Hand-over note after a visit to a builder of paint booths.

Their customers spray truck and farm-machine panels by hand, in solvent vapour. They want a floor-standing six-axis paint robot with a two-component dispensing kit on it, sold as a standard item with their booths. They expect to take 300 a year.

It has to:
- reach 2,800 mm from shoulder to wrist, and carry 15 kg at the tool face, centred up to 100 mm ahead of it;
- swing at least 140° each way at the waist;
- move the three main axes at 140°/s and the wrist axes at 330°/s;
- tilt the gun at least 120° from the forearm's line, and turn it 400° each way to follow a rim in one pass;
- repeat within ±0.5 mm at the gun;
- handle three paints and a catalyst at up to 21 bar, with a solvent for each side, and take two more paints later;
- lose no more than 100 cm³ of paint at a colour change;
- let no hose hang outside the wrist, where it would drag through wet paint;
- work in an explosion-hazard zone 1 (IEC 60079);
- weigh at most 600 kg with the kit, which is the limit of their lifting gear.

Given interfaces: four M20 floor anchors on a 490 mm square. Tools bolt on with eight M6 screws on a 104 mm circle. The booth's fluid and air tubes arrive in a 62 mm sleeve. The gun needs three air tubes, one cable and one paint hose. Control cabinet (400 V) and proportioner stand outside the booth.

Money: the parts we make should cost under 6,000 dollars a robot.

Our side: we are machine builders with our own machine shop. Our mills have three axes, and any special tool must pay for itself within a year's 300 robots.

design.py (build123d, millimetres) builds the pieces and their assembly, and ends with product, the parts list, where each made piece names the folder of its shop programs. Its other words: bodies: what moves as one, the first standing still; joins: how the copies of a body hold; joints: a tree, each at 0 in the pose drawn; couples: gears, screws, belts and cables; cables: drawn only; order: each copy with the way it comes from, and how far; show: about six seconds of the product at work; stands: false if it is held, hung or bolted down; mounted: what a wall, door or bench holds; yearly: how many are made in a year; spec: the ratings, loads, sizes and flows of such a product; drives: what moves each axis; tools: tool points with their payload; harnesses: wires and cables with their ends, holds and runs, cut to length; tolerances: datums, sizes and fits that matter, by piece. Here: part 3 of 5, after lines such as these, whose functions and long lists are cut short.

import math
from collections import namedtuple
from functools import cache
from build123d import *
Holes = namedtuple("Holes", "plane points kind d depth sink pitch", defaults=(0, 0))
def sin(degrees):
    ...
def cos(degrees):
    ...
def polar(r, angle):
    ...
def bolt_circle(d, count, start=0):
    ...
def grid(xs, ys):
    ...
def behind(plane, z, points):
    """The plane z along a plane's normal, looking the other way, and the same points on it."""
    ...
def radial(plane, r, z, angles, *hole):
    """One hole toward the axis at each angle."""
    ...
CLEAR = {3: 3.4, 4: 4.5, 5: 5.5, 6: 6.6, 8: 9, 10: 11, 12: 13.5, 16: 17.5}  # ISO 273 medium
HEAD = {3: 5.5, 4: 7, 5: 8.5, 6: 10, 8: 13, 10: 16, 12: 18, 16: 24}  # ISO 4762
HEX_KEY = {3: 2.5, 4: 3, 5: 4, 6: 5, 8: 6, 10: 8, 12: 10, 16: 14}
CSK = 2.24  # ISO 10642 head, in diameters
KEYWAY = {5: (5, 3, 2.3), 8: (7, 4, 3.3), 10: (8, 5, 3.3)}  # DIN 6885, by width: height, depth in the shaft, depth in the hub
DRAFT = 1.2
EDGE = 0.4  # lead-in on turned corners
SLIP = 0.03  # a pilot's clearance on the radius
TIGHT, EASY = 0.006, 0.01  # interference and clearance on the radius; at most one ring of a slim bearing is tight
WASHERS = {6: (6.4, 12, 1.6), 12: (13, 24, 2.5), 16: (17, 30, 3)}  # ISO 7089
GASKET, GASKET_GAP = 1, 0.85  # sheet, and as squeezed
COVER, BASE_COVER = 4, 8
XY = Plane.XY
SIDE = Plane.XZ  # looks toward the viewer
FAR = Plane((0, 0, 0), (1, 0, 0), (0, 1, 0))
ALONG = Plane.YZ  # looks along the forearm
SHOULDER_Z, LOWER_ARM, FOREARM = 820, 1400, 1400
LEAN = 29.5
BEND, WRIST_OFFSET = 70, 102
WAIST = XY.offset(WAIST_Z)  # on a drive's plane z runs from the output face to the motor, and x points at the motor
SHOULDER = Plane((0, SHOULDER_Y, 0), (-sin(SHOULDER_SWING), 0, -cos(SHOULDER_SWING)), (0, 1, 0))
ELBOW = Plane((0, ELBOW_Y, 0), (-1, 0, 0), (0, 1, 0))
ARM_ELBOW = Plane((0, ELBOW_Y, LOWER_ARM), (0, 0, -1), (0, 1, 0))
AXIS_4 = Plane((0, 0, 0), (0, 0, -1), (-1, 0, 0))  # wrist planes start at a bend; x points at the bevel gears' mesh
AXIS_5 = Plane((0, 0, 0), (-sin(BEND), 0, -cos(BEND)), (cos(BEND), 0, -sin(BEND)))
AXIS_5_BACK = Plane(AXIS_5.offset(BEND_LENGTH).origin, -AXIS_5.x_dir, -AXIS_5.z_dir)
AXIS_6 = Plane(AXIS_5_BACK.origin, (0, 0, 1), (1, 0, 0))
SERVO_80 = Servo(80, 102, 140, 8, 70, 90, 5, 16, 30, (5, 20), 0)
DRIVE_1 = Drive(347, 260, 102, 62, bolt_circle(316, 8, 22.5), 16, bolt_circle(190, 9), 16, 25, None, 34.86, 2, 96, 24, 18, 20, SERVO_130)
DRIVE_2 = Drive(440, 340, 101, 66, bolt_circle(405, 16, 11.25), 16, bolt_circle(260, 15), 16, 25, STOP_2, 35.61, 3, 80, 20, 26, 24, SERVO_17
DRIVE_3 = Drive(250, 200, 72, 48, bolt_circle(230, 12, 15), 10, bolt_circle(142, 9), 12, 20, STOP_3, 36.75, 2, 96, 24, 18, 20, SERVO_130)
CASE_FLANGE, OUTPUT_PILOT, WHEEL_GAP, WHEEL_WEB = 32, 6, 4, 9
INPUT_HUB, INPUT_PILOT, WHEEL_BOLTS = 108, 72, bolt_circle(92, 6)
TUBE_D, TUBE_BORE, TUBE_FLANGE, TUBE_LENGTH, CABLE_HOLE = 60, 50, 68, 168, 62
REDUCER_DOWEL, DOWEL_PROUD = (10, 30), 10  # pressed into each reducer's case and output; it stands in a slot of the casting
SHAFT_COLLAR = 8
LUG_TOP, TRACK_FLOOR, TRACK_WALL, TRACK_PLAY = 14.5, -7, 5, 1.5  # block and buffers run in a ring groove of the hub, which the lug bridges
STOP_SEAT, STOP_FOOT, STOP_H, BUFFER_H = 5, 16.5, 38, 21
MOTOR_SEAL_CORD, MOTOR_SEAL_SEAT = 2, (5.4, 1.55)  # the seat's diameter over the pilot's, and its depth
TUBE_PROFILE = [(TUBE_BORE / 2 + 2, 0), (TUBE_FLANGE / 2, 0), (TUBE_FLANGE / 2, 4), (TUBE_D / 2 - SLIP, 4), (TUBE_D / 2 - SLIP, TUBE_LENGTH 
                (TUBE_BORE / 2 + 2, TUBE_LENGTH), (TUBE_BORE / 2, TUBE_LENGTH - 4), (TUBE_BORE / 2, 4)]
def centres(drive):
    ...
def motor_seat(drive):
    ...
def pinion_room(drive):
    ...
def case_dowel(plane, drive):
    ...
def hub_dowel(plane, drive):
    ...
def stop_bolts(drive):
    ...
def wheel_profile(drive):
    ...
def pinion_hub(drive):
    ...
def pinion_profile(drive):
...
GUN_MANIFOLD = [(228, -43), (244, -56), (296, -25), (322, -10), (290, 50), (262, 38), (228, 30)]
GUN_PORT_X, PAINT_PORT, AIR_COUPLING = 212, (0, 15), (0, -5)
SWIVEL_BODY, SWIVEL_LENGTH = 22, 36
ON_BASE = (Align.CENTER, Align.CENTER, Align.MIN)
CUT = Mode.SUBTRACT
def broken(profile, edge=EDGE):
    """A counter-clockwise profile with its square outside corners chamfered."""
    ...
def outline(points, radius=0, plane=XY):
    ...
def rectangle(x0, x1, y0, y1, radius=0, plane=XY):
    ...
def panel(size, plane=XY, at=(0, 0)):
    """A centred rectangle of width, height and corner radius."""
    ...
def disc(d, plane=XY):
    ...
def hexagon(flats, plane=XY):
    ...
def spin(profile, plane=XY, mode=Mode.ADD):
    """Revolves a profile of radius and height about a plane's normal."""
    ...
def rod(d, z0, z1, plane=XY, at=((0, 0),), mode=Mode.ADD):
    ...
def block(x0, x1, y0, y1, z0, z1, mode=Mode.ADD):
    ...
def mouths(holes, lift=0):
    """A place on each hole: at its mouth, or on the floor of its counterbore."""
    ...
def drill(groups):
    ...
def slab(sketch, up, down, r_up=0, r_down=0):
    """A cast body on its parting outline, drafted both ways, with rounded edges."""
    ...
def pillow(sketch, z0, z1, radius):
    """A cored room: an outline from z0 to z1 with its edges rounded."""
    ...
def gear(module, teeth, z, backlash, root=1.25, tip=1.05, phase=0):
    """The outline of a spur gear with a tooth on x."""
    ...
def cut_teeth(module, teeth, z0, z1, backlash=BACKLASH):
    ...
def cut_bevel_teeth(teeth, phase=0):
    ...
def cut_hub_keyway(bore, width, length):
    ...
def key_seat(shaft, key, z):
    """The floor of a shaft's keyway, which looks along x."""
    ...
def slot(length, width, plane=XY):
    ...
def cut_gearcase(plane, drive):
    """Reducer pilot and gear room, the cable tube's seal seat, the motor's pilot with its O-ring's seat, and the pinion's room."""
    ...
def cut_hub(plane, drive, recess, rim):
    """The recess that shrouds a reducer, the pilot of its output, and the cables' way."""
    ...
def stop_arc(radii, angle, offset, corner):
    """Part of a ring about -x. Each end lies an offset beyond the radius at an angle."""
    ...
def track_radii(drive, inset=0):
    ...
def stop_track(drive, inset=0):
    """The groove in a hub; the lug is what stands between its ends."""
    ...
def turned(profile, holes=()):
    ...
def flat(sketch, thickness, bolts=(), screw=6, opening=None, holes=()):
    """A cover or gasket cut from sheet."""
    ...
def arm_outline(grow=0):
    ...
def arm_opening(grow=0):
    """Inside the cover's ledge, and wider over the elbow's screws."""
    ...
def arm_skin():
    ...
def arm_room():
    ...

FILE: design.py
def make_lower_arm():
    with BuildPart() as part:
        add(arm_skin())
        add(arm_room(), mode=CUT)
        extrude(SIDE.offset(ARM_RIM) * arm_opening(), -ARM_FLANGE - 1, mode=CUT)
        for plane, drive, recess, rim in ARM_HUBS:
            cut_hub(plane, drive, recess, rim)
            extrude(plane.offset(TRACK_FLOOR) * stop_track(drive), LUG_TOP - TRACK_FLOOR, dir=plane.z_dir, mode=CUT)
        extrude(rectangle(-45, 45, -13, 20, 0, INDEX_FACE), 10, mode=CUT)
        drill(ARM_HOLES)
    return part.part


def make_arm_cover():
    return flat(arm_outline(), COVER + 1, holes=ARM_COVER_HOLES)


def make_arm_gasket():
    return flat(arm_outline(-1), GASKET, ARM_BOLTS, opening=arm_opening())


def make_rating_plate():
    return flat(panel((RATING_PLATE, RATING_PLATE, 3)), RATING_T)


def make_index_block():
    return flat(panel((*INDEX_BLOCK[:2], 4)), INDEX_BLOCK[2], holes=INDEX_HOLES)


def make_sleeve_clamp():
    r, half = CLAMP_BORE / 2, CLAMP[1] / 2
    with BuildPart() as part:
        extrude(panel((*CLAMP[:2], 3)), CLAMP[2])
        spin([(0, -half), (r + CLAMP_LEAD_IN, -half), (r, CLAMP_LEAD_IN - half), (r, half - CLAMP_LEAD_IN), (r + CLAMP_LEAD_IN, half), (0, half)], SIDE.shift_origin((0, 0, CLAMP[2])), CUT)
        drill(CLAMP_HOLES)
    return part.part


def stop_nose(drive):
    return stop_arc(track_radii(drive, TRACK_PLAY), drive.stop.meet + drive.stop.lug, drive.stop.buffer / 2, 2)


def stop_foot(drive):
    return stop_arc((drive.pilot / 2 + TRACK_PLAY, drive.stop.recess / 2 - TRACK_PLAY), drive.stop.foot, 0, 4)


def stop_block(drive):
    with BuildPart() as part:
        extrude(stop_foot(drive), STOP_FOOT, dir=(0, 0, 1))
        extrude(stop_nose(drive), STOP_H, dir=(0, 0, 1))
        rod(HEAD[drive.case_m] + 2, STOP_SEAT, STOP_H, at=stop_bolts(drive), mode=CUT)
        rod(CLEAR[drive.case_m], 0, STOP_SEAT, at=stop_bolts(drive), mode=CUT)
    return part.part


def buffer_section(drive):
    r0, r1 = track_radii(drive, TRACK_PLAY)
    sag = (drive.stop.buffer / 2 - drive.stop.corner) ** 2 / (2 * r1)  # a straight block in a curved groove
    return (r1 - r0 - round(2 * sag), drive.stop.buffer, drive.stop.corner - 2)


def make_shoulder_stop():
    return stop_block(DRIVE_2)


def make_elbow_stop():
    return stop_block(DRIVE_3)


def make_shoulder_buffer():
    return flat(panel(buffer_section(DRIVE_2)), BUFFER_H)


def make_elbow_buffer():
    return flat(panel(buffer_section(DRIVE_3)), BUFFER_H)


# ======== Elbow
def elbow_outline(inset=0, front=ELBOW_FRONT + 40, corner=20):
    (x, z), r = ELBOW_REAR, ELBOW_R - inset
    slope = (z + ELBOW_R - ELBOW_FRONT_TOP) / (ELBOW_FRONT - ELBOW_FACET[0])
    with BuildSketch() as sketch:
        with BuildLine():
            Polyline((x, z - r), (front, z - r), (front, z + r - slope * (front - ELBOW_FACET[0])), (ELBOW_FACET[0], z + r), (x, z + r))
            ThreePointArc((x, z + r), (x - r, z), (x, z - r))
        make_face()
        fillet(sketch.vertices().group_by(Axis.X)[-1], corner)
        fillet(sketch.vertices().sort_by_distance((ELBOW_FACET[0], z + r, 0))[0], 200)
    return sketch.sketch


def elbow_facet(inset=0):
    """What the slanted facet and the cheek take off the housing's near side."""
    shift = 0.4 * inset
    return outline([(ELBOW_FACET[0] - shift - 16, inset - ELBOW_HALF - 17), (400, inset - ELBOW_HALF - 17), (400, inset - ELBOW_CHEEK), (ELBOW_FACET[1] - shift, inset - ELBOW_CHEEK)])


def elbow_pad(stock):
    x0, x1, half, top = ELBOW_PAD
    return SIDE * slab(rectangle(x0, x1, top - 12, top + stock), half, half)


@cache
def elbow_skin():
    with BuildPart() as skin:
        add(SIDE * slab(elbow_outline(), ELBOW_HALF, ELBOW_HALF, ELBOW_EDGE))
        extrude(elbow_facet(), 200, both=True, mode=CUT)
        spin([(0, DRIVE_3.seat), (DRIVE_3.od / 2 + 2, DRIVE_3.seat), (DRIVE_3.od / 2 + 3, DRIVE_3.seat + 10), (0, DRIVE_3.seat + 10)], ELBOW)
        spin([(0, -1), (PLUG_BOSS[0] / 2 + 2, -1), (PLUG_BOSS[0] / 2 - 1, PLUG_BOSS[1]), (0, PLUG_BOSS[1])], Plane(SIDE.location * Pos(*PLUG_AT, ELBOW_HALF)))
        add(elbow_pad(2))
        split(bisect_by=XY.offset(ELBOW_PAD[3]), keep=Keep.BOTTOM)
    return skin.part


@cache
def elbow_room():
    top, motor = motor_seat(DRIVE_3), centres(DRIVE_3)
    with BuildPart() as room:
        add(SIDE * pillow(elbow_outline(ELBOW_WALL + 2, ELBOW_FRONT - ELBOW_FRONT_WALL, 12), 18 - ELBOW_HALF, ELBOW_HALF - ELBOW_WALL, 6))
        extrude(elbow_facet(ELBOW_WALL), 200, both=True, mode=CUT)
        spin([(0, 55), (130, 55), (128, 74), (114, 78), (112, top - 5), (107, top), (0, top)], ELBOW, CUT)  # gear case
        extrude(panel((136, 136, 16), ELBOW.offset(top), (motor, 0)), -DRIVE_3.wall, mode=CUT)
        rod(pinion_room(DRIVE_3) + 20, 55, top - 1, ELBOW, [(motor, 0)], CUT)
    return room.part


def drives_opening(plane):
    """In the housing's front wall, for the three wrist drives."""
    half = SERVO_80.square / 2 + 4
    far = SHAFT_R + half
    return outline([(-half, -far), (half, -far), (half + 6, -half - 22), (far, -half), (far, half), (half + 6, half + 22), (half, far), (-half, far)], 12, plane)


def elbow_opening():
    return elbow_outline(30, ELBOW_FRONT - 44)


def make_elbow_housing():
    with BuildPart() as part:
        add(elbow_skin())
        split(bisect_by=ALONG.offset(ELBOW_FRONT), keep=Keep.BOTTOM)
        add(elbow_room(), mode=CUT)
        extrude(SIDE.offset(-ELBOW_HALF) * elbow_opening(), 19, mode=CUT)
        extrude(drives_opening(ALONG.offset(ELBOW_FRONT)), -ELBOW_FRONT_WALL - 7, mode=CUT)
        cut_gearcase(ELBOW, DRIVE_3)
        drill([*ELBOW_HOLES, NOZZLE_HOLE, ELBOW_MARK, case_dowel(ELBOW, DRIVE_3)])
    return part.part


def make_elbow_cover():
    return flat(elbow_outline(6, ELBOW_FRONT - 14), COVER, [(x, -y) for x, y in ELBOW_COVER_BOLTS])


def make_elbow_gasket():
    return flat(elbow_outline(6, ELBOW_FRONT - 14), GASKET, [(x, -y) for x, y in ELBOW_COVER_BOLTS], opening=elbow_opening())

def make_hose_bridge():
    with BuildPart() as part:
        extrude(panel((*BRIDGE[:2], 4)), BRIDGE[2])
        block(-BRIDGE[0], BRIDGE[0], -BRIDGE_WAY[0] / 2, BRIDGE_WAY[0] / 2, 0, BRIDGE_WAY[1], CUT)  # way for the ties
        for at in TIE_SLOTS:
            extrude(panel(TIE_SLOT, at=at), BRIDGE[2], mode=CUT)
        drill(BRIDGE_HOLES)
    return part.part


def make_drive_plate():
    with BuildPart() as part:
        extrude(rectangle(*PLATE_Y, *PLATE_Z, 10), PLATE_T)
        rod(SHAFT_HOLE, 0, PLATE_T, at=SHAFTS, mode=CUT)
        drill(PLATE_HOLES)
    return part.part


# ======== Forearm
def forearm_section(x, inset=0):
    near, half, (y, z), lean = FORE_NEAR - inset, FORE_HALF - inset, [c - 0.4 * inset for c in FORE_CHAMFER], sin(DRAFT)
    upper = [(half, z), (y, half - y * lean), (0, half), (-near, half - near * lean)]
    with BuildSketch(ALONG.offset(x)) as sketch:
        Polygon(*upper, *[(u, -v) for u, v in upper[::-1]], align=None)
        fillet([v for v in sketch.vertices() if abs(v.X) > 1], 10 - inset / 2)
    return sketch.sketch


def trough_section(x, grow=0):
    r, flare = TROUGH_R + grow, 2
    u, v = r * sin(flare), r * cos(flare)
    with BuildSketch(ALONG.offset(x)) as sketch:
        with BuildLine():
            Polyline((u, v), (u - 60, v + 60 * u / v), (u - 60, -v - 60 * u / v), (u, -v))
            ThreePointArc((u, -v), (r, 0), (u, v))
        make_face()
    return sketch.sketch


def hose_inlet(grow=0):
    """The scoop by which the hoses come down into the trough."""
    x0, x1 = INLET_X
    with BuildPart() as scoop:
        loft([outline([(x0 - grow + k, -10), (x1 + 50 + grow - k, -10), (x1 + grow - k, 60), (x1 + grow - k, 130), (x0 - grow + k, 130)], 14, SIDE.offset(depth))
              for k, depth in ((0, FORE_NEAR + 1), (8, FORE_NEAR - INLET_DEPTH - grow))])
    return scoop.part


@cache
def forearm_skin(stock=0):
    end, root, tip, half = GUSSET
    with BuildPart() as skin:
        extrude(forearm_section(FORE_START - stock), FORE_END - FORE_START + 2 * stock)
        loft([outline([(-half, -90), (-half, 1 - depth), (0, -depth), (half, 1 - depth), (half, -90)], 0, ALONG.offset(x)) for x, depth in ((FORE_START, root), (end, tip), (end + 4, 98))], ruled=True)
        extrude(trough_section(FORE_START - 10), FOREARM, mode=CUT)
        add(hose_inlet(), mode=CUT)
        for x in HANDHOLE_X:
            add(FAR.offset(FORE_HALF - 5) * slab(panel((HANDHOLE_COVER[0] + 2, HANDHOLE_COVER[1] + 2, 13), at=(x, 0)), HANDHOLE_Y - FORE_HALF + 5 + stock, 0))
    return skin.part


@cache
def forearm_room():
    with BuildPart() as room:
        extrude(forearm_section(FORE_START + FORE_END_WALL, FORE_WALL), FORE_END - FORE_START - 2 * FORE_END_WALL)
        extrude(trough_section(FORE_START, FORE_WALL), FOREARM, mode=CUT)
        add(hose_inlet(FORE_WALL), mode=CUT)
        rod(KIT_BOSS, FORE_NEAR - KIT_BOSS_H, FORE_NEAR, SIDE, VALVE_PLATE_BOLTS, CUT)
        for z in KIT_ROWS:
            extrude(Pos(sum(KIT_PAD) / 2, 0, z) * slot(KIT_PAD[1] - KIT_PAD[0] + KIT_BOSS, KIT_BOSS, SIDE.offset(FORE_NEAR)), -KIT_BOSS_H, mode=CUT)
        for at in grid(HANDHOLE_X, [-HANDHOLE[1], HANDHOLE[1]]):  # rails that keep the handholes' threads blind
            extrude(panel((HANDHOLE_COVER[0], HANDHOLE[1] - 2, 6), FAR.offset(HANDHOLE_Y), at), -HANDHOLE_RAIL, mode=CUT)
    return room.part


def cartridge_pockets(beyond=0):
    floor = Pos(FORE_END - CARTRIDGE_POCKET_DEPTH, 0) * AXIS_4.location
    with BuildPart() as pockets:
        for place in CARTRIDGE_PLACES:
            extrude(panel(CARTRIDGE_POCKET, Plane(floor * place)), -CARTRIDGE_POCKET_DEPTH - beyond)
    return pockets.solids()


def make_forearm():
    with BuildPart() as part:
        add(forearm_skin())
        add(forearm_room(), mode=CUT)
        for x0, x1 in SHAFT_WAYS:
            rod(SHAFT_WAY, x0, x1, ALONG, SHAFTS, CUT)
        add(cartridge_pockets(), mode=CUT)
        for x in HANDHOLE_X:
            extrude(panel(HANDHOLE, FAR.offset(HANDHOLE_Y), (x, 0)), -12, mode=CUT)
        drill(FORE_HOLES)
    return part.part


def make_handhole_cover():
    return flat(panel(HANDHOLE_COVER), COVER, HANDHOLE_BOLTS, 5)


def make_handhole_gasket():
    return flat(panel(HANDHOLE_COVER), GASKET, HANDHOLE_BOLTS, 5, panel(HANDHOLE))


def make_drive_tube():
    with BuildPart() as part:
        spin(sleeve(DRIVE_TUBE_D / 2 - DRIVE_TUBE_WALL, DRIVE_TUBE_D / 2, 0, DRIVE_TUBE_LENGTH))
    return part.part


def make_shaft_coupling():
    with BuildPart() as part:
        spin(broken(COUPLING_PROFILE))
        cut_hub_keyway(STUB_D, STUB_KEY[0], COUPLING_LENGTH + COUPLING_SPIGOT)
        block(-COUPLING_R, 0, -SLIT / 2, SLIT / 2, 0, STUB_LENGTH, CUT)
        block(-COUPLING_R, 0, -COUPLING_R, COUPLING_R, STUB_LENGTH, STUB_LENGTH + SLIT, CUT)
        block(-COUPLING_R, -STUB_D / 2, JAW_TOP, COUPLING_R, 0, STUB_LENGTH, CUT)  # seat of the screw heads
        drill(COUPLING_HOLES)
    return part.part


# ======== Gears of the main axes
def centre_wheel(drive):
    with BuildPart() as part:
        spin(broken(wheel_profile(drive)))
        cut_teeth(drive.module, drive.wheel, 0, drive.face)
        drill(WHEEL_HOLES)
    return part.part


def motor_pinion(drive):
    with BuildPart() as part:
        spin(broken(pinion_profile(drive)))
        cut_teeth(drive.module, drive.pinion, 0, drive.face + 2)
        cut_hub_keyway(drive.servo.shaft, drive.servo.key[0], drive.servo.reach)
        drill(pinion_holes(drive))
    return part.part


def make_centre_wheel():
    return centre_wheel(DRIVE_1)


def make_shoulder_wheel():
    return centre_wheel(DRIVE_2)


def make_motor_pinion():
    return motor_pinion(DRIVE_1)


def make_shoulder_pinion():
    return motor_pinion(DRIVE_2)


def make_cable_tube():
    return turned(TUBE_PROFILE)


# ======== Wrist
def make_wrist_plate():
    with BuildPart() as part:
        spin(broken(WRIST_PLATE_PROFILE))
        rod(CARTRIDGE_D, *WRIST_PLATE, at=on_axis_4(SHAFTS), mode=CUT)
        drill(WRIST_PLATE_HOLES)
    return part.part


def cone_profile():
    """From the flare's wide end round the inside to its narrow end."""
    return [CONE_FLARE[2], *broken([CONE_FLARE[2], *CONE_INSIDE, CONE_FLARE[0]])[1:-1], CONE_FLARE[0]]


def make_wrist_cone():
    with BuildPart() as part:
        with BuildSketch(Plane.XZ):
            with BuildLine():
                Polyline(*cone_profile())
                ThreePointArc(*CONE_FLARE)
            make_face()
        revolve(axis=Axis.Z)
        drill(CONE_HOLES + CONE_PORTS + CONE_MARK)
    return part.part


def make_nose_ring():
    return turned(NOSE_PROFILE, NOSE_HOLES)


def knuckle_loft(wall=0):
    """The curve of the first wrist housing, or the room in it."""
    sections = []
    for angle, gap, high, wide in KNUCKLE_ROWS:
        up = Vector(sin(angle), 0, cos(angle))
        plane = Plane(Vector(KNUCKLE_PIVOT[0], 0, KNUCKLE_PIVOT[1]) + up * (gap + high + wall / 2), -up, (cos(angle), 0, -sin(angle)))
        sections.append(Wire([Edge.make_ellipse(high - 1.5 * wall, min(wide - wall, high - 1.5 * wall), plane)]))
    return Solid.make_loft(sections)


@cache
def knuckle_skin():
    with BuildPart() as skin:
        add(knuckle_loft())
        spin([(0, 46), (HEEL_R - 4, 46), (HEEL_R + 1.5, 49), (HEEL_R + 1.5, HEEL_FACE), (0, HEEL_FACE)], AXIS_4)
        spin([(0, 36), (SEAM_R - 9, 36), (SEAM_R + 0.5, 57.5), (SEAM_R + 0.5, SEAM - SEAM_GAP), (0, SEAM - SEAM_GAP)], AXIS_5)
    return skin.part


def make_first_wrist_housing():
    seat, shoulder, neck = MIDDLE_RACE + SLIM + EASY, MIDDLE_RACE + SLIM - LIP, LARGE_RACE - EASY
    with BuildPart() as part:
        add(knuckle_skin())
        spin([(0, 55), (neck, 55), (neck, NECK_END - EDGE), (neck - EDGE, NECK_END), (0, NECK_END)], AXIS_4)
        spin([(0, 31), (shoulder, 31), (shoulder, MIDDLE_BEARINGS[0]), (seat, MIDDLE_BEARINGS[0]), (seat, NECK_END), (0, NECK_END)], AXIS_4, CUT)
        spin([(0, 31), (shoulder - 0.5, 31), (shoulder - 0.5, BEND_BEARING), (seat, BEND_BEARING), (seat, RETAINER_SEAT), (RETAINER_R + 0.2, RETAINER_SEAT), (RETAINER_R + 0.2, SEAM), (0, SEAM)], AXIS_5, CUT)
        add(knuckle_loft(11), mode=CUT)
        drill(KNUCKLE_HOLES)
    return part.part


def barrel(grow=0):
    ball, r = BALL_R + grow, BARREL_R + grow
    with BuildPart() as part:
        with BuildSketch(Plane(AXIS_6.origin, AXIS_6.x_dir, -AXIS_6.y_dir)):
            with BuildLine():
                ThreePointArc((0, -ball), polar(ball, -45), polar(ball, -6))
                Polyline(polar(ball, -6), (r, 35), (r, BARREL_END), (0, BARREL_END), (0, -ball))
            make_face()
        revolve(axis=Axis(AXIS_6.origin, AXIS_6.z_dir))
    return part.part


def barrel_ribs():
    face, (width, height) = Plane(AXIS_6.origin, AXIS_5.x_dir, SIDE.z_dir), BARREL_RIB
    with BuildPart() as ribs:
        add([face * slab(rectangle(x - width / 2 - 1, x + width / 2 + 1, z0, z1, 2), BARREL_R, BARREL_R) for x, z0, z1 in BARREL_RIBS])
        add(barrel(height), mode=Mode.INTERSECT)
    return ribs.part


@cache
def barrel_skin():
    with BuildPart() as skin:
        add(barrel())
        add(barrel_ribs())
        split(bisect_by=AXIS_5.offset(SEAM + SEAM_GAP))
        spin([(0, SEAM + SEAM_GAP), (SEAM_R, SEAM + SEAM_GAP), (SEAM_R, COLLAR_END), (63, 86), (50, 91), (0, 91)], AXIS_5)
    return skin.part


def make_second_wrist_housing():
    seat, (r, z), room = SMALL_RACE + SLIM + EASY, HUB_FLANGE, (HUB_NUT + 0.2, SKIRT_END + 0.3)
    with BuildPart() as part:
        add(barrel_skin())
        spin([(0, SEAM), (r, SEAM), (r, z), (room[0], z), room, (seat, room[1]), (seat, 85), (0, 85)], AXIS_5, CUT)
        spin([(0, 23), (46.5, 23), (46.5, OUTPUT_BEARINGS[0]), (seat, OUTPUT_BEARINGS[0]), (seat, BARREL_END), (0, BARREL_END)], AXIS_6, CUT)
        with Locations(AXIS_6):
            Sphere(BALL_R - 7, mode=CUT)
        drill(BARREL_HOLES)
    return part.part


def bevel_gear(profile, teeth, phase, holes):  # straight stub teeth for a three-axis mill
    with BuildPart() as part:
        spin(bevel_profile(profile))
        cut_bevel_teeth(teeth, phase)
        drill(holes)
    return part.part


def bevel_profile(profile):
    """Lead-ins on the seats; the corners of the teeth stay sharp."""
    tail = broken([(0, profile[4][1]), *profile[4:], profile[0], (0, profile[0][1])])
    return profile[:5] + [p for p in tail if min(math.dist(p, profile[4]), math.dist(p, profile[0])) > 2 * EDGE and p[0] > 0]


def make_middle_sleeve():
    return bevel_gear(MIDDLE_SLEEVE_PROFILE, LARGE_BEVEL, 0, MIDDLE_SLEEVE_HOLES)


def make_bend_gear():
    with BuildPart() as part:
        add(bevel_gear(BEND_GEAR_PROFILE, LARGE_BEVEL, 0.5, BEND_GEAR_HOLES))
        spin(sleeve(BEND_RELIEF[0], MIDDLE_RACE, *BEND_RELIEF[1:]), mode=CUT)
    return part.part


def make_inner_sleeve():
    return bevel_gear(INNER_SLEEVE_PROFILE, SMALL_BEVEL, 0, INNER_SLEEVE_HOLES)


def make_idler_gear():
    return bevel_gear(IDLER_PROFILE, SMALL_BEVEL, 0.5, IDLER_HOLES)


def make_idler_ring_gear():
    return bevel_gear(IDLER_RING_PROFILE, SMALL_BEVEL, 0, IDLER_RING_HOLES)


def make_output_gear():
    return bevel_gear(OUTPUT_HUB_PROFILE, SMALL_BEVEL, 0.5, OUTPUT_HUB_HOLES)


def annulus_spaces(z):
    return gear(WRIST_MODULE, WRIST_ANNULUS, z, WRIST_BACKLASH - 2 * ANNULUS_BACKLASH, root=1, tip=1.25, phase=0.5)


def make_internal_gear():
    with BuildPart() as part:
        spin(broken(ANNULUS_PROFILE))
        extrude(annulus_spaces(GEAR_AT[0]), GEAR_FACE, dir=(0, 0, 1), mode=CUT)
        drill(ANNULUS_HOLES)
    return part.part


def make_gear_hub():
    return turned(GEAR_HUB_PROFILE, GEAR_HUB_HOLES)


def wrist_wheel(profile, line, holes):
    with BuildPart() as part:
        spin(broken(profile))
        cut_teeth(WRIST_MODULE, WRIST_WHEEL, GEAR_AT[line], GEAR_AT[line] + GEAR_FACE, WRIST_BACKLASH)
        drill(holes)
    return part.part


def make_middle_gear():
    return wrist_wheel(MIDDLE_GEAR_PROFILE, 1, MIDDLE_GEAR_HOLES)


def make_inner_gear():
    return wrist_wheel(INNER_GEAR_PROFILE, 2, INNER_GEAR_HOLES)


def wrist_pinion(line):
    with BuildPart() as part:
        spin(broken(wrist_pinion_profile(line)))
        cut_teeth(WRIST_MODULE, WRIST_PINION, GEAR_AT[line] - 1, GEAR_AT[line] + GEAR_FACE + 1, WRIST_BACKLASH)
        extrude(slot(*STUB_KEY[::-1], key_seat(STUB_D, STUB_KEY, STUB_AT + STUB_LENGTH / 2)), 5, mode=CUT)
    return part.part


def make_long_pinion():
    return wrist_pinion(0)


def make_medium_pinion():
    return wrist_pinion(1)


def make_short_pinion():
    return wrist_pinion(2)


def make_pinion_cartridge():
    with BuildPart() as part:
        spin(broken(CARTRIDGE_PROFILE))
        extrude(panel(CARTRIDGE_FLANGE), CARTRIDGE_END, mode=Mode.INTERSECT)
        drill(CARTRIDGE_HOLES)
    return part.part


def make_main_spacer():
    return turned(MAIN_SPACER_PROFILE)


def make_middle_spacer():
    return turned(MIDDLE_SPACER_PROFILE)


def make_gear_spacer():
    return turned(GEAR_SPACER_PROFILE)


def make_wear_ring():
    return turned(WEAR_RING_PROFILE)


def shim(race):
    return flat(disc(2 * race + 4), SHIM, opening=disc(2 * race + 0.2))


def make_small_shim():
    return shim(SMALL_RACE)


def make_large_shim():
    return shim(MIDDLE_RACE)


def make_bend_retainer():
    with BuildPart() as part:
        spin(broken(RETAINER_PROFILE))
        spin(sleeve(RETAINER_GROOVE[0], SEAM_R, *RETAINER_GROOVE[1:]), mode=CUT)
        drill(RETAINER_HOLES)
    return part.part


def make_bend_hub():
    return turned(BEND_HUB_PROFILE, BEND_HUB_HOLES)


def make_bearing_cap():
    return turned(CAP_PROFILE, CAP_HOLES)


def make_tool_flange():
    return turned(FLANGE_PROFILE, FLANGE_HOLES)

def make_sleeve_liner():
    return turned(liner_profile("sleeve"))


def make_idler_liner():
    return turned(liner_profile("idler"))


def make_output_liner():
    return turned(liner_profile("output"))


def make_liner_elbow():
    (r, end), bore, start = ELBOW_SPIGOT, ELBOW_BORE / 2, ELBOW_SWEEP * sin(BEND / 2) / cos(BEND / 2)
    with BuildPart() as part:
        with BuildSketch(AXIS_4.offset(start)):
            Circle(r)
            Circle(bore, mode=CUT)
        revolve(axis=Axis(AXIS_4.from_local_coords((ELBOW_SWEEP, 0, start)), (0, 1, 0)), revolution_arc=BEND)
        for plane in (AXIS_4, AXIS_5):
            spin([(bore, start), (r, start), (r, end - 1), (r - 0.5, end), (bore + 1.2, end), (bore, end - 2.5)], plane)
            spin(sleeve(LINER_SEAL[0] / 2, r + 1, LINER_SEAL_AT - LINER_GROOVE / 2, LINER_SEAL_AT + LINER_GROOVE / 2), plane, CUT)
    return part.part


# ======== Dispensing kit
def make_valve_plate():
    windows = Sketch() + [rectangle(*window) for window in VALVE_WINDOWS]
    return flat(rectangle(*VALVE_PLATE_X, -KIT_HALF, KIT_HALF, 2), KIT_T, VALVE_PLATE_BOLTS, opening=windows, holes=VALVE_PLATE_HOLES)


def make_mixer_plate():
    return flat(rectangle(*MIXER_PLATE_X, -KIT_HALF, KIT_HALF, 2), KIT_T, [*MIXER_PLATE_BOLTS, (MIXER_SCREW_X, 0)])


def cut_face_seal_seat(x):
    rod(FACE_SEAL_SEAT[0], x - FACE_SEAL_SEAT[1], x, ALONG, GALLERIES, CUT)


def make_valve_manifold():
    with BuildPart() as part:
        Box(*MODULE, align=ON_BASE)
        cut_face_seal_seat(MODULE[0] / 2)
        rod(SEAT_D, MODULE[2] - SEAT_DEPTH, MODULE[2], at=VALVE_SEATS, mode=CUT)
        for holes in MODULE_HOLES:
            drill([holes])
    return part.part


def end_plate(groups):
    with BuildPart() as part:
        extrude(panel((*END_PLATE[:2], 1), XY.offset(-MODULE_LIFT)), END_PLATE[2])
        for holes in groups:
            drill([holes])
    return part.part


def make_stack_head_plate():
    with BuildPart() as part:
        add(end_plate(sum(HEAD_CROSSOVERS, HEAD_PLATE_HOLES)))
        cut_face_seal_seat(END_PLATE[0] / 2)
    return part.part


def make_stack_outlet_plate():
    return end_plate(OUTLET_PLATE_HOLES + OUTLET_CROSSOVER)


def make_mix_manifold():
    with BuildPart() as part:
        block(*MIXER_X, -MIXER_H / 2, MIXER_H / 2, -MIXER_DEPTH, 0)
        for holes in MIXER_HOLES:
            drill([holes])
    return part.part


def make_mixer_clamp():
    return flat(panel((*MIXER_CAP[:2], 2)), MIXER_CAP[2], holes=MIXER_CAP_HOLES)


def make_bracket_disc():
    return turned(DISC_PROFILE, [*DISC_HOLES, DISC_EARTH])


def cheek_outline():
    with BuildSketch(SIDE) as sketch:
        add(rectangle(*CHEEK_X, *CHEEK_Z))
        fillet(sketch.vertices().group_by(Axis.X)[-1], CHEEK_R)
    return sketch.sketch


def cheek_slot():
    return panel((*CHEEK_SLOT[1:], 3.5), SIDE, CHEEK_SLOT[0])


def make_bracket_cheek():
    with BuildPart() as part:
        extrude(cheek_outline(), CHEEK_T / 2, both=True)
        extrude(cheek_slot(), CHEEK_T, both=True, mode=CUT)
        drill(CHEEK_HOLES)
    return part.part


def spacer_outline():
    return rectangle(-CHEEK_GAP / 2, CHEEK_GAP / 2, *SPACER_Z, 6, ALONG.offset(SPACER_X))


def make_bracket_spacer():
    with BuildPart() as part:
        extrude(spacer_outline(), SPACER_T / 2, both=True)
        rod(SPACER_HOLE, SPACER_X - SPACER_T, SPACER_X + SPACER_T, ALONG, mode=CUT)
        drill(SPACER_HOLES)
    return part.part


# ======== Bought parts
@cache
def make_screw(standard, d, length):
    r, key = d / 2, HEX_KEY[d]
    head = {"ISO4762": [(r, 0), (HEAD[d] / 2, 0), (HEAD[d] / 2, 0.9 * d), (HEAD[d] / 2 - 0.1 * d, d), (0, d)],
            "ISO10642": [(r, r - CSK * r), (CSK * r, 0), (0, 0)],
            "ISO7380": [(r, 0), (1.75 * r, 0), (1.75 * r, 0.08 * d), (1.58 * r, 0.22 * d), (1.2 * r, 0.42 * d), (0.8 * r, 0.55 * d), (0, 0.55 * d)],
            "ISO4026": [(r, 0), (0, 0)]}[standard]
    with BuildPart() as part:
        spin([(0, -length), (0.8 * r, -length), (r, 0.1 * d - length), *head])
        extrude(hexagon({"ISO4762": key, "ISO4026": r}.get(standard, 0.8 * key), XY.offset(head[-1][1])), -0.42 * d, mode=CUT)
    return part.part


def make_pin(d, length):
    return turned(sleeve(0, d / 2, 0, length))


def make_spring_pin(d, length, wall):
    with BuildPart() as part:
        spin(sleeve(d / 2 - wall, d / 2, 0, length))
        block(-0.3 * wall, 0.3 * wall, -d, 0, 0, length, CUT)
    return part.part


def make_ring(bore, outside, width):
    with BuildPart() as part:
        spin(sleeve(bore / 2, outside / 2, 0, width))
    return part.part


def make_o_ring(bore, cord):
    with BuildPart() as part:
        Torus((bore + cord) / 2, cord / 2)
    return part.part


def make_key(width, length):
    with BuildPart() as part:
        extrude(slot(length, width), KEYWAY[width][0])
    return part.part


def make_waist_buffer():
    with BuildPart() as part:
        spin(broken(sleeve(0, WAIST_BUFFER[0] / 2, 0, WAIST_BUFFER[1]), 1))
        rod(6, -WAIST_BUFFER_STUD, 0)
    return part.part


def make_seal(bore, outside, width):
    r, h = bore / 2, (outside - bore) / 2
    with BuildPart() as part:
        spin([(r + a * h, b * width) for a, b in ((0.25, 0), (1, 0), (1, 1), (0.72, 1), (0.72, 0.3), (0.4, 0.3), (0.3, 0.95), (0, 0.75), (0, 0.65))])
    return part.part


def race(bore, outside, width):
    """Pitch radius, and the size of the rolling elements."""
    return (bore + outside) / 4, min((outside - bore) / 2, width) / 2


def make_outer_ring(bore, outside, width):
    r, ball = race(bore, outside, width)
    with BuildPart() as part:
        spin(broken(sleeve(r + ball / 4, outside / 2, 0, width), 0.3))
        with Locations((0, 0, width / 2)):
            Torus(r, ball / 2 + 0.04, mode=CUT)
    return part.part


def make_inner_ring(bore, outside, width):
    r, ball = race(bore, outside, width)
    with BuildPart() as part:
        spin(broken(sleeve(bore / 2, r - ball / 4, 0, width), 0.3))
        with Locations((0, 0, width / 2)):
            Torus(r, ball / 2 - 0.04)
    return part.part


NEEDLE, NEEDLE_RIB = 2, 2


def make_needle_ring(bore, outside, width):
    with BuildPart() as part:
        spin(broken(sleeve(bore / 2 + 0.6, outside / 2, 0, width), 0.3))
        rod(bore + 2 * NEEDLE, NEEDLE_RIB, width - NEEDLE_RIB, mode=CUT)
    return part.part


def make_needle_set(bore, outside, width):
    with BuildPart() as part:
        spin(sleeve(bore / 2 + 0.02, bore / 2 + NEEDLE - 0.02, NEEDLE_RIB + 0.05, width - NEEDLE_RIB - 0.05))
    return part.part


def slim(radius):
    return (2 * radius, 2 * (radius + SLIM), SLIM)


def output_seal(drive):
    return (drive.pilot - 20, 3)


def case_seal(drive):
    return (drive.pilot + 5, 3)


def motor_seal(servo):
    return (round(servo.pilot), MOTOR_SEAL_CORD)


def seal_groove(bore, cord, z):
    return sleeve(bore / 2 - 0.5, bore / 2 + cord + 0.5, z, z + 0.8 * cord)


def output_taps(drive):
    return Holes(*behind(XY, 0, drive.out_holes), "drill", drive.out_m, 29)


def input_taps(drive):
    return Holes(XY.offset(drive.length + WHEEL_GAP), WHEEL_BOLTS, "drill", 8, 15)


def make_reducer_case(drive):
    r, inside = drive.pilot / 2 - SLIP, drive.pilot / 2 - 13.8
    with BuildPart() as part:
        spin(broken([(inside, CASE_FLANGE), (drive.od / 2, CASE_FLANGE), (drive.od / 2, drive.seat), (r, drive.seat), (r, drive.length), (inside + 6, drive.length),
                     (inside + 6, drive.length - 12), (inside, drive.length - 18)], 1))
        rod(CLEAR[drive.case_m], CASE_FLANGE, drive.seat, at=drive.case_holes, mode=CUT)
        rod(REDUCER_DOWEL[0], 0, drive.seat - CASE_FLANGE, *case_dowel(XY, drive)[:2], CUT)
        spin(seal_groove(*case_seal(drive), drive.seat - 2.4), mode=CUT)
    return part.part


def make_reducer_output(drive):
    r, inside = drive.pilot / 2 - SLIP, drive.pilot / 2 - 14
    with BuildPart() as part:
        spin(broken([(TUBE_FLANGE / 2 + 0.2, 0), (r, 0), (r, CASE_FLANGE - 0.3), (inside, CASE_FLANGE - 0.3), (inside, drive.length - 17.9), (inside + 6, drive.length - 11.9),
                     (inside + 6, drive.length - 2), (INPUT_HUB / 2 + 0.2, drive.length - 2), (INPUT_HUB / 2 + 0.2, 40.2), (INPUT_HUB / 2 + 4.2, 40.2),
                     (INPUT_HUB / 2 + 4.2, 30), (TUBE_D / 2, 30), (TUBE_D / 2, 4), (TUBE_FLANGE / 2 + 0.2, 4)], 1))
        spin(seal_groove(*output_seal(drive), 0), mode=CUT)
        rod(REDUCER_DOWEL[0], 0, REDUCER_DOWEL[1] - DOWEL_PROUD, *hub_dowel(XY, drive)[:2], CUT)
        drill([output_taps(drive)])
    return part.part


def make_reducer_input(drive):
    top, bore = drive.length + WHEEL_GAP, TUBE_D / 2 + 1.5
    return turned([(bore, 30.2), (INPUT_HUB / 2 + 4, 30.2), (INPUT_HUB / 2 + 4, 40), (INPUT_HUB / 2, 40), (INPUT_HUB / 2, top), (INPUT_PILOT / 2 - SLIP, top),
                   (INPUT_PILOT / 2 - SLIP, top + 6), (bore, top + 6)], [input_taps(drive)])


def servo_section(servo, z, diagonal=None):
    with BuildSketch(XY.offset(z)) as sketch:
        Rectangle(servo.square, servo.square)
        diagonal = diagonal or servo.pcd - HEAD[servo.screw] - 3
        Rectangle(diagonal, diagonal, 45, mode=Mode.INTERSECT)
    return sketch.sketch


def servo_stations(servo):
    """Where the brake starts, and the encoder."""
    return round(0.62 * servo.length), round(0.82 * servo.length)


def servo_sockets(servo):
    """The mouths of the power and the encoder socket."""
    if not servo.socket:
        return [Plane((0, y, servo.length + 8)) for y in (-14, 14)]
    return [Plane((-20, servo.square / 2 + servo.socket, z + 17), (0, 0, 1), (-1, 0, 0)) for z in servo_stations(servo)]


def angled_socket(mouth, d):
    rod(d + 3, -36, 0, mouth)
    extrude(rectangle(-12, 12, -22, 0, 0, mouth.offset(-34)), 20)
    spin(sleeve(d / 2 - 4, d / 2 - 2, -12, 0), mouth, CUT)


def make_servo_stator(servo):
    end = servo_stations(servo)[0]
    with BuildPart() as part:
        extrude(servo_section(servo, 0, servo.corner), servo.flange)
        extrude(servo_section(servo, 0), end)
        rod(servo.pilot - 2 * SLIP, -3, 0)
        rod(servo.shaft + 6.1, -3, end, mode=CUT)
        rod(servo.square / 2 + 1, servo.flange + 8, end - 10, mode=CUT)
        rod(CLEAR[servo.screw], 0, servo.flange, at=bolt_circle(servo.pcd, 4, 45), mode=CUT)
    return part.part


def servo_key_seat(servo):
    return key_seat(servo.shaft, servo.key, 5 - servo.reach + servo.key[1] / 2)


def make_servo_rotor(servo):
    brake, encoder = servo_stations(servo)
    with BuildPart() as part:
        spin(broken(sleeve(0, servo.shaft / 2 - 0.01, -servo.reach, encoder + 10)))
        rod(servo.shaft + 6, -SHAFT_COLLAR if servo.socket else -3, brake - 1)
        rod(servo.square / 2, servo.flange + 8.2, brake - 10.2)  # magnets
        extrude(slot(*servo.key[::-1], servo_key_seat(servo)), 8, mode=CUT)
    return part.part


def make_servo_brake(servo):
    start, end = servo_stations(servo)
    with BuildPart() as part:
        extrude(servo_section(servo, start), end - start)
        rod(servo.shaft + 0.4, start, end, mode=CUT)
        if servo.socket:
            angled_socket(servo_sockets(servo)[0], 26)
    return part.part


def make_servo_encoder(servo):
    start = servo_stations(servo)[1]
    with BuildPart() as part:
        extrude(servo_section(servo, start), servo.length - start)
        chamfer(part.edges().group_by(Axis.Z)[-1], 4)
        rod(servo.shaft + 0.4, start, start + 11, mode=CUT)
        if servo.socket:
            angled_socket(servo_sockets(servo)[1], 22)
        else:
            for mouth in servo_sockets(servo):
                extrude(panel((18, 14, 1), mouth), -9)
                extrude(panel((14.2, 10, 0), mouth), -9, mode=CUT)
    return part.part


GEARHEAD_TAPS = Holes(XY.offset(HEAD_LENGTH), bolt_circle(SERVO_80.pcd, 4, 45), "drill", SERVO_80.screw, 12)
GEARHEAD_KEY = key_seat(STUB_D, STUB_KEY, -HEAD_SHOULDER - STUB_LENGTH / 2)


def make_gearhead_case():
    with BuildPart() as part:
        extrude(panel((HEAD_SQUARE, HEAD_SQUARE, 6)), HEAD_FLANGE)
        rod(SHAFT_HOLE - 2 * SLIP, -5, 0)
        rod(HEAD_BODY, 0, HEAD_LENGTH - 10)
        extrude(servo_section(SERVO_80, HEAD_LENGTH - 15, SERVO_80.corner), 15)
        spin([(0, -5), (11.05, -5), (11.05, 14), (26, 14), (26, HEAD_LENGTH - 3.5), (SERVO_80.pilot / 2, HEAD_LENGTH - 3.5), (SERVO_80.pilot / 2, HEAD_LENGTH), (0, HEAD_LENGTH)], mode=CUT)
        rod(CLEAR[5], 0, HEAD_FLANGE, at=HEAD_BOLTS, mode=CUT)
        drill([GEARHEAD_TAPS])
    return part.part


def make_gearhead_output():
    with BuildPart() as part:
        spin(broken(sleeve(0, STUB_D / 2 - EASY, -HEAD_SHOULDER - STUB_LENGTH, 0)))
        rod(22, -HEAD_SHOULDER, 15)
        spin([(0, 14.1), (25.8, 14.1), (25.8, 42), (5.1, 42), (5.1, 24), (0, 24)])  # planet carrier
        extrude(slot(*STUB_KEY[::-1], GEARHEAD_KEY), 5, mode=CUT)
    return part.part


def make_gearhead_input():
    bore, floor, width = SERVO_80.shaft / 2, HEAD_LENGTH - SERVO_80.reach - 1, SERVO_80.key[0]
    with BuildPart() as part:
        spin(broken([(0, 24.2), (5, 24.2), (5, 42.2), (16, 42.2), (16, HEAD_LENGTH - 3.1), (bore, HEAD_LENGTH - 3.1), (bore, floor), (0, floor)]))
        block(0, bore + KEYWAY[width][2], -width / 2, width / 2, floor, HEAD_LENGTH, CUT)
    return part.part


def make_fitting(thread, reach, flats, hex_length, d, length, bore):
    """A screwed-in plug, union, valve or switch: thread below z = 0, then a hexagon and a round body."""
    with BuildPart() as part:
        rod(thread, -reach, 0)
        extrude(hexagon(flats), hex_length)
        spin(broken(sleeve(0, d / 2, 0, length)))
        if bore:
            rod(bore, -reach, length, mode=CUT)
    return part.part


def make_pressure_switch():
    """The diaphragm lies between two ports: the side one takes the purge air, the stud the booth's air through a sintered cap."""
    port = Plane((0, 0, 22), z_dir=(1, 0, 0))
    with BuildPart() as part:
        add(make_fitting(10, BASE_COVER, 22, 8, 21, SWITCH_LENGTH, 0))
        rod(8, -BASE_COVER - 8, 0)
        rod(6, 0, 16, port)
        rod(3, 0, 16, port, mode=CUT)
        rod(3, -BASE_COVER - 6.5, 16, mode=CUT)
        rod(2, -5, 5, ALONG, [(0, -BASE_COVER - 4)], CUT)  # the cap's pores
    return part.part


def make_relief_valve():
    """Its stem, with the flow switch, reaches through the cover into the purged room."""
    with BuildPart() as part:
        add(make_fitting(RELIEF_THREAD[0], BASE_COVER, 30, 9, 29, 36, 0))
        rod(RELIEF_BORE + 4, -RELIEF_STEM, 0)
        rod(RELIEF_BORE, 8 - RELIEF_STEM, 36, mode=CUT)
        rod(11, -10, 10, ALONG, [(0, -BASE_COVER - 8)], CUT)
    return part.part


def make_purge_nozzle():
    """The stud only holds it: air comes in at the far end and leaves by the ports in its side."""
    with BuildPart() as part:
        add(make_fitting(5, 6, 12, 5, 11, 22, 0))
        rod(4, 6, 22, mode=CUT)
        drill(radial(XY, 5.5, 9, range(0, 360, 120), "drill", 3, 4.5))
    return part.part


def make_line_fitting(length):
    """Check valve or static mixer, with a compression nut at its far end."""
    with BuildPart() as part:
        add(make_fitting(10, PORT_STUD, 14, 10, 11, length, 4))
        for z in (length / 2 - 6, length - 12):
            extrude(hexagon(14, XY.offset(z)), 10)
        rod(4, 0, length, mode=CUT)
    return part.part


def make_elbow_fitting(rise, reach):
    with BuildPart() as part:
        add(make_fitting(10, PORT_STUD, 13, 7, 10.5, rise, 0))
        extrude(panel((14, 14, 3), XY.offset(rise - 7)), 14)
        outlet = Plane((0, 0, rise), (0, 1, 0), (1, 0, 0))
        rod(10, 0, reach, outlet)
        for z in range(reach - 10, 7, -18):
            extrude(hexagon(12, outlet.offset(z)), 9)
        rod(5, -PORT_STUD, rise + 3, mode=CUT)
        rod(4.5, 0, reach, outlet, mode=CUT)
    return part.part


def make_pilot_elbow():
    outlet = Plane((0, 0, PILOT_RISE), (0, 1, 0), (1, 0, 0))
    with BuildPart() as part:
        add(make_fitting(5, 4, 8, 4, 7, PILOT_RISE, 0))
        spin(broken(sleeve(0, PILOT_BODY / 2, 4, PILOT_RISE + PILOT_BODY / 2)))
        rod(PILOT_BODY - 1.5, 0, PILOT_REACH, outlet)
        rod(2.5, -4, PILOT_RISE + 1.5, mode=CUT)
        rod(2.2, 0, PILOT_REACH, outlet, mode=CUT)
    return part.part


def make_screw_plug():
    with BuildPart() as part:
        spin(broken([(0, -8), (5, -8), (5, 0), (7, 0), (7, 3), (0, 3)]))
        extrude(hexagon(5, XY.offset(3)), -5, mode=CUT)
    return part.part


VALVE_TAPS = Holes(XY.offset(VALVE_H), VALVE_SCREWS, "drill", 3, 10)
VENT_TAP = Holes(XY.offset(VALVE_H), [(0, -5)], "drill", 5, 7)


def make_colour_valve():
    with BuildPart() as part:
        spin([(0, -SEAT_DEPTH - 1.5), (1.9, -SEAT_DEPTH), (3.5, -SEAT_DEPTH), (3.5, -6), (7, -6), (7, 0), (0, 0)])  # stem on its seat
        extrude(outline(bolt_circle(VALVE_D, 8, 22.5), 3), VALVE_H)
        spin(sleeve(10.7, 13.7, 0, 1.5), mode=CUT)  # pilot port
        drill([VALVE_TAPS, VENT_TAP])
    return part.part


def make_power_socket():
    with BuildPart() as part:
        extrude(panel(POWER_FLANGE), 4)
        extrude(panel((POWER_CUTOUT[0] - 1, POWER_CUTOUT[1] - 1, 3), XY.offset(-22)), 38)
        extrude(panel((POWER_CUTOUT[0] - 7, POWER_CUTOUT[1] - 7, 2), XY.offset(16)), -10, mode=CUT)
        rod(CLEAR[4], 0, 4, at=POWER_BOLTS, mode=CUT)
    return part.part


def make_standoff():
    with BuildPart() as part:
        extrude(hexagon(5.5), STANDOFF)
        rod(3, -STANDOFF_STUD, 0)
        rod(3, 2.5, STANDOFF, mode=CUT)
    return part.part


GUN_AXIS = Plane((GUN_TOP[0], 0, GUN_TOP[1]), (sin(GUN_DIP), 0, cos(GUN_DIP)), (cos(GUN_DIP), 0, -sin(GUN_DIP)))
GUN_TAPS = [Holes(SIDE.offset(CHEEK_GAP / 2), GUN_BOLTS, "drill", 6, 18.5), Holes(*behind(SIDE, -CHEEK_GAP / 2, GUN_BOLTS), "drill", 6, 18.5)]
PAINT_TAP = Holes(*behind(ALONG, GUN_PORT_X, [PAINT_PORT]), "drill", 10, PORT_STUD + 2, pitch=1)


def make_swivel_body():
    with BuildPart() as part:
        add(make_fitting(10, PORT_STUD, 14, 8, 13.5, SWIVEL_BODY, 4))
        rod(8.1, 6, SWIVEL_BODY, mode=CUT)
        rod(10.6, 13, 18, mode=CUT)
    return part.part


def make_swivel_spindle():
    with BuildPart() as part:
        rod(8, 6.05, SWIVEL_LENGTH)
        rod(10.5, 13.05, 17.95)
        extrude(hexagon(12, XY.offset(SWIVEL_BODY + 2)), 10)
        rod(4, 0, SWIVEL_LENGTH, mode=CUT)
    return part.part


def make_spray_gun():
    with BuildPart() as part:
        extrude(outline(GUN_MANIFOLD, 2, SIDE), CHEEK_GAP / 2, both=True)
        add(GUN_AXIS * pillow(panel((46, 48, 12), at=(-2, 0)), 42, 112, 4))
        spin([(0, 0), (15, 0), (26, 13), (27, 33), (19, 37), (19, 113), (21, 114), (21, 124), (18.5, 130), (8, 131), (3, 136), (0, 136)], GUN_AXIS)
        for x in (-14, 14):  # air horns
            loft([panel((8, 10, 2), GUN_AXIS.offset(128), (x, 0)), panel((4, 6, 1), GUN_AXIS.offset(GUN_LENGTH), (x, 0))])
        rod(26, -29, 29, SIDE, [(GUN_TOP[0] + 9, GUN_TOP[1] - 20)])
        rod(16, GUN_PORT_X, GUN_MANIFOLD[0][0] + 1, ALONG, [PAINT_PORT])
        rod(22, GUN_PORT_X, GUN_MANIFOLD[0][0] + 1, ALONG, [AIR_COUPLING])  # atomising, fan and trigger air, and low voltage
        extrude(hexagon(13, Plane((204, -18, -36), (0, 1, 0), (1, 0, 0))), 26)  # capped return port
        drill([*GUN_TAPS, PAINT_TAP])
    return part.part


# ======== Where the copies stand
GROUND = Location()
TURRET = Pos(0, 0, SHOULDER_Z)
ARM = TURRET * Rot(0, -LEAN, 0)
FORE = Pos((ARM * Pos(0, 0, LOWER_ARM)).position)
WRIST = FORE * Pos(FOREARM, 0, 0)
ON_4, ON_5, ON_5_BACK, ON_6 = [WRIST * plane.location for plane in (AXIS_4, AXIS_5, AXIS_5_BACK, AXIS_6)]
TOOL = Pos((ON_6 * Pos(0, 0, FLANGE_FACE)).position)
KIT = FORE * SIDE.offset(FORE_NEAR).location
FLIP = Rot(180, 0, 0)
MAIN = {"Waist": (DRIVE_1, WAIST.location, WAIST.location), "Shoulder": (DRIVE_2, TURRET * SHOULDER.location, ARM * SHOULDER.location),
        "Elbow": (DRIVE_3, FORE * ELBOW.location, ARM * ARM_ELBOW.location)}  # drive, its case, its output


def up(place, z):
    return place * Pos(0, 0, z)


def spread(place, points, z=0):
    return [place * Pos(x, y, z) for x, y in points]


def into(place, groups, lift=0):
    return [place * mouth for holes in groups for mouth in mouths(holes, lift)]


def pinned(place, holes):
    """Dowels on the floors of their holes."""
    return into(place, [holes], -holes.depth)


def under(place, points, z):
    """Screws that come from below."""
    return [spot * FLIP for spot in spread(place, points, z)]


COVERED = GASKET_GAP + COVER
BOTTOM_COVER, CONNECTOR_PLATE = up(SUMP_FACE.location, GASKET_GAP), up(WINDOW_FACE.location, GASKET_GAP)
EARTH_POINTS = spread(CONNECTOR_PLATE, [EARTH_AT], BASE_COVER) + into(GROUND, BASE_HOLES[-2:-1]) + into(ARM, [ARM_EARTH]) + into(up(ON_6, FLANGE_FACE), [DISC_EARTH])
SERVICE_COVER = up(SERVICE_FACE.location, GASKET_GAP + BASE_COVER) * Rot(0, 180, 0)
ENCODER_BOARD = SERVICE_COVER * Pos(*BOARD_AT, BASE_COVER + STANDOFF)
ARM_FACE, ELBOW_FACE, DRIVE_PLATE = ARM * SIDE.offset(ARM_RIM).location, FORE * SIDE.offset(-ELBOW_HALF).location, FORE * ALONG.offset(ELBOW_FRONT).location
HANDHOLES = spread(FORE * FAR.offset(HANDHOLE_Y).location, grid(HANDHOLE_X, [0]))
BRACKETS = [face * Pos(x, y) * Rot(0, 0, a) for face, spots in ((BOTTOM_COVER * FLIP, [SUMP_BRACKET]), (up(MAIN["Shoulder"][1], motor_seat(DRIVE_2)), TURRET_BRACKETS),
            (ARM * SIDE.offset(ARM_PAD).location, ARM_BRACKETS), (up(MAIN["Elbow"][1], motor_seat(DRIVE_3)), [ELBOW_BRACKET])) for x, y, a in spots]
CLAMPS = spread(ARM * ARM_FLANK.location, CLAMP_SEATS)
BRIDGES = spread(FORE, grid(BRIDGE_AT, [0]), ELBOW_PAD[3])
LINES = spread(ON_4, on_axis_4(SHAFTS))
SPINDLES = [line * Rot(0, 0, (a + 180 + (180 + a * WRIST_WHEEL) / WRIST_PINION) % (360 / WRIST_PINION)) for line, a in zip(LINES, SHAFT_ANGLES)]  # turned into mesh
HEAD_AT = FOREARM - ELBOW_FRONT
COUPLINGS = [up(spindle, DRIVE_SHAFT[0]) for spindle in SPINDLES] + [up(spindle, DRIVE_SHAFT[1]) * FLIP for spindle in SPINDLES]
ELBOWS = [WRIST, ON_6 * AXIS_4.location.inverse()]

SMALL_PAIRS = ((ON_4, INNER_BEARINGS), (ON_5, IDLER_BEARINGS), (ON_6, OUTPUT_BEARINGS))
MODULES = [KIT * Pos(start + (k + 0.5) * MODULE[0], 0, KIT_T + MODULE_LIFT) for start, count in STACKS for k in range(count)]
END_PLATES = spread(KIT, grid(END_PLATE_X, [0]), KIT_T + MODULE_LIFT)
FEEDS = [(0, -1, 146), (1, -1, 147), (2, -1, 150), (2, 1, 152), (3, -1, 157), (3, 1, 160)]  # module, row and heading of the six supply tubes
INLETS = [MODULES[k] * Pos(0, row * PORT_Z, MODULE[2]) * Rot(0, 0, heading) for k, row, heading in FEEDS]
OUTLETS = [plate * mouths(OUTLET_PLATE_HOLES[2])[0] for plate in END_PLATES[1::2]]
VALVES = [spot for module in MODULES for spot in into(module, MODULE_HOLES[:1])]
PILOTS = [module * Pos(x, y) * Rot(0, 0, -math.copysign(PILOT_HEADING, y)) * FLIP for module in MODULES for x, y in PILOT_PORTS]
SWIVEL = TOOL * mouths(PAINT_TAP)[0]
MOTORS = {name: case * Pos(centres(drive), 0, motor_seat(drive)) for name, (drive, case, _) in MAIN.items()}
ROTORS = {name: MOTORS[name] * Rot(0, 0, 180 / drive.pinion) for name, (drive, _, _) in MAIN.items()}
PINIONS = {name: up(ROTORS[name], -drive.servo.reach) for name, (drive, _, _) in MAIN.items()}
WHEELS = {name: up(case, drive.length + WHEEL_GAP) for name, (drive, case, _) in MAIN.items()}
TWINS = ("Waist", "Elbow")  # share their servo and spur pair
SERVO_PARTS = ("stator", "brake", "encoder")

PLACES = {
    # base
    "Base": [GROUND], "Stop pin": into(GROUND, BASE_HOLES[-1:]),
    "Bottom gasket": [SUMP_FACE.location], "Bottom cover": [BOTTOM_COVER], "Bottom cover screw": spread(BOTTOM_COVER, SUMP_BOLTS, BASE_COVER),
    "Connector gasket": [WINDOW_FACE.location], "Connector plate": [CONNECTOR_PLATE], "Connector plate screw": spread(CONNECTOR_PLATE, WINDOW_BOLTS, BASE_COVER),
    "Power socket": spread(CONNECTOR_PLATE, [POWER_AT], BASE_COVER), "Power socket screw": into(CONNECTOR_PLATE, CONNECTOR_HOLES[:1], 4),
    "Signal socket": spread(CONNECTOR_PLATE, [SIGNAL_AT], BASE_COVER), "Purge union": spread(CONNECTOR_PLATE, [PURGE_AT], BASE_COVER),
    "Earth lock washer": EARTH_POINTS, "Earth screw": [up(point, LOCK_WASHER[2]) for point in EARTH_POINTS],
    "Service gasket": [SERVICE_FACE.location], "Service cover": [SERVICE_COVER], "Service cover screw": spread(SERVICE_FACE.location, SERVICE_BOLTS, GASKET_GAP + BASE_COVER),
    "Standoff": into(SERVICE_COVER, SERVICE_HOLES[:1]), "Encoder board": [ENCODER_BOARD], "Board screw": spread(ENCODER_BOARD, BOARD_BOLTS, BOARD_T),
    "Pressure switch": spread(SERVICE_COVER, [SWITCH_AT], BASE_COVER), "Relief valve": under(SERVICE_COVER, [RELIEF_AT], 0),
    "Cable bracket": BRACKETS, "Cable bracket screw": [spot for bracket in BRACKETS for spot in spread(bracket, BRACKET_BOLTS, BRACKET_T)],
    # main drives
    **{f"{name} reducer {part}": [place] for name, (_, case, output) in MAIN.items() for part, place in (("case", case), ("output", output), ("input", case))},
    **{f"{name} case screw": under(case, [bolt for bolt in drive.case_holes if bolt not in stop_bolts(drive)], CASE_FLANGE) for name, (drive, case, _) in MAIN.items()},
    **{f"{name} output washer": under(output, drive.out_holes, -drive.floor) for name, (drive, _, output) in MAIN.items()},
    **{f"{name} output screw": under(output, drive.out_holes, -drive.floor - WASHERS[drive.out_m][2]) for name, (drive, _, output) in MAIN.items()},
    "Reducer dowel": [spot for drive, case, output in MAIN.values() for spot in into(output, [hub_dowel(XY, drive)], -DOWEL_PROUD) + into(case, [case_dowel(XY, drive)], -DOWEL_PROUD)],
    **{f"{name} output seal": [up(output, 1.2)] for name, (_, _, output) in MAIN.items()},
    **{f"{name} case seal": [up(case, drive.seat - 1.2)] for name, (drive, case, _) in MAIN.items()},
    "Cable tube": [output for _, _, output in MAIN.values()], "Tube seal": [up(case, motor_seat(drive) - 1) * FLIP for drive, case, _ in MAIN.values()],
    "Centre wheel": [WHEELS[name] for name in TWINS], "Shoulder wheel": [WHEELS["Shoulder"]], "Wheel screw": [spot for wheel in WHEELS.values() for spot in into(wheel, WHEEL_HOLES)],
    "Motor pinion": [PINIONS[name] for name in TWINS], "Shoulder pinion": [PINIONS["Shoulder"]],
    "Pinion set screw": [into(PINIONS[name], pinion_holes(drive), drive.servo.shaft / 2 + 8 - pinion_hub(drive))[0] for name, (drive, _, _) in MAIN.items()],
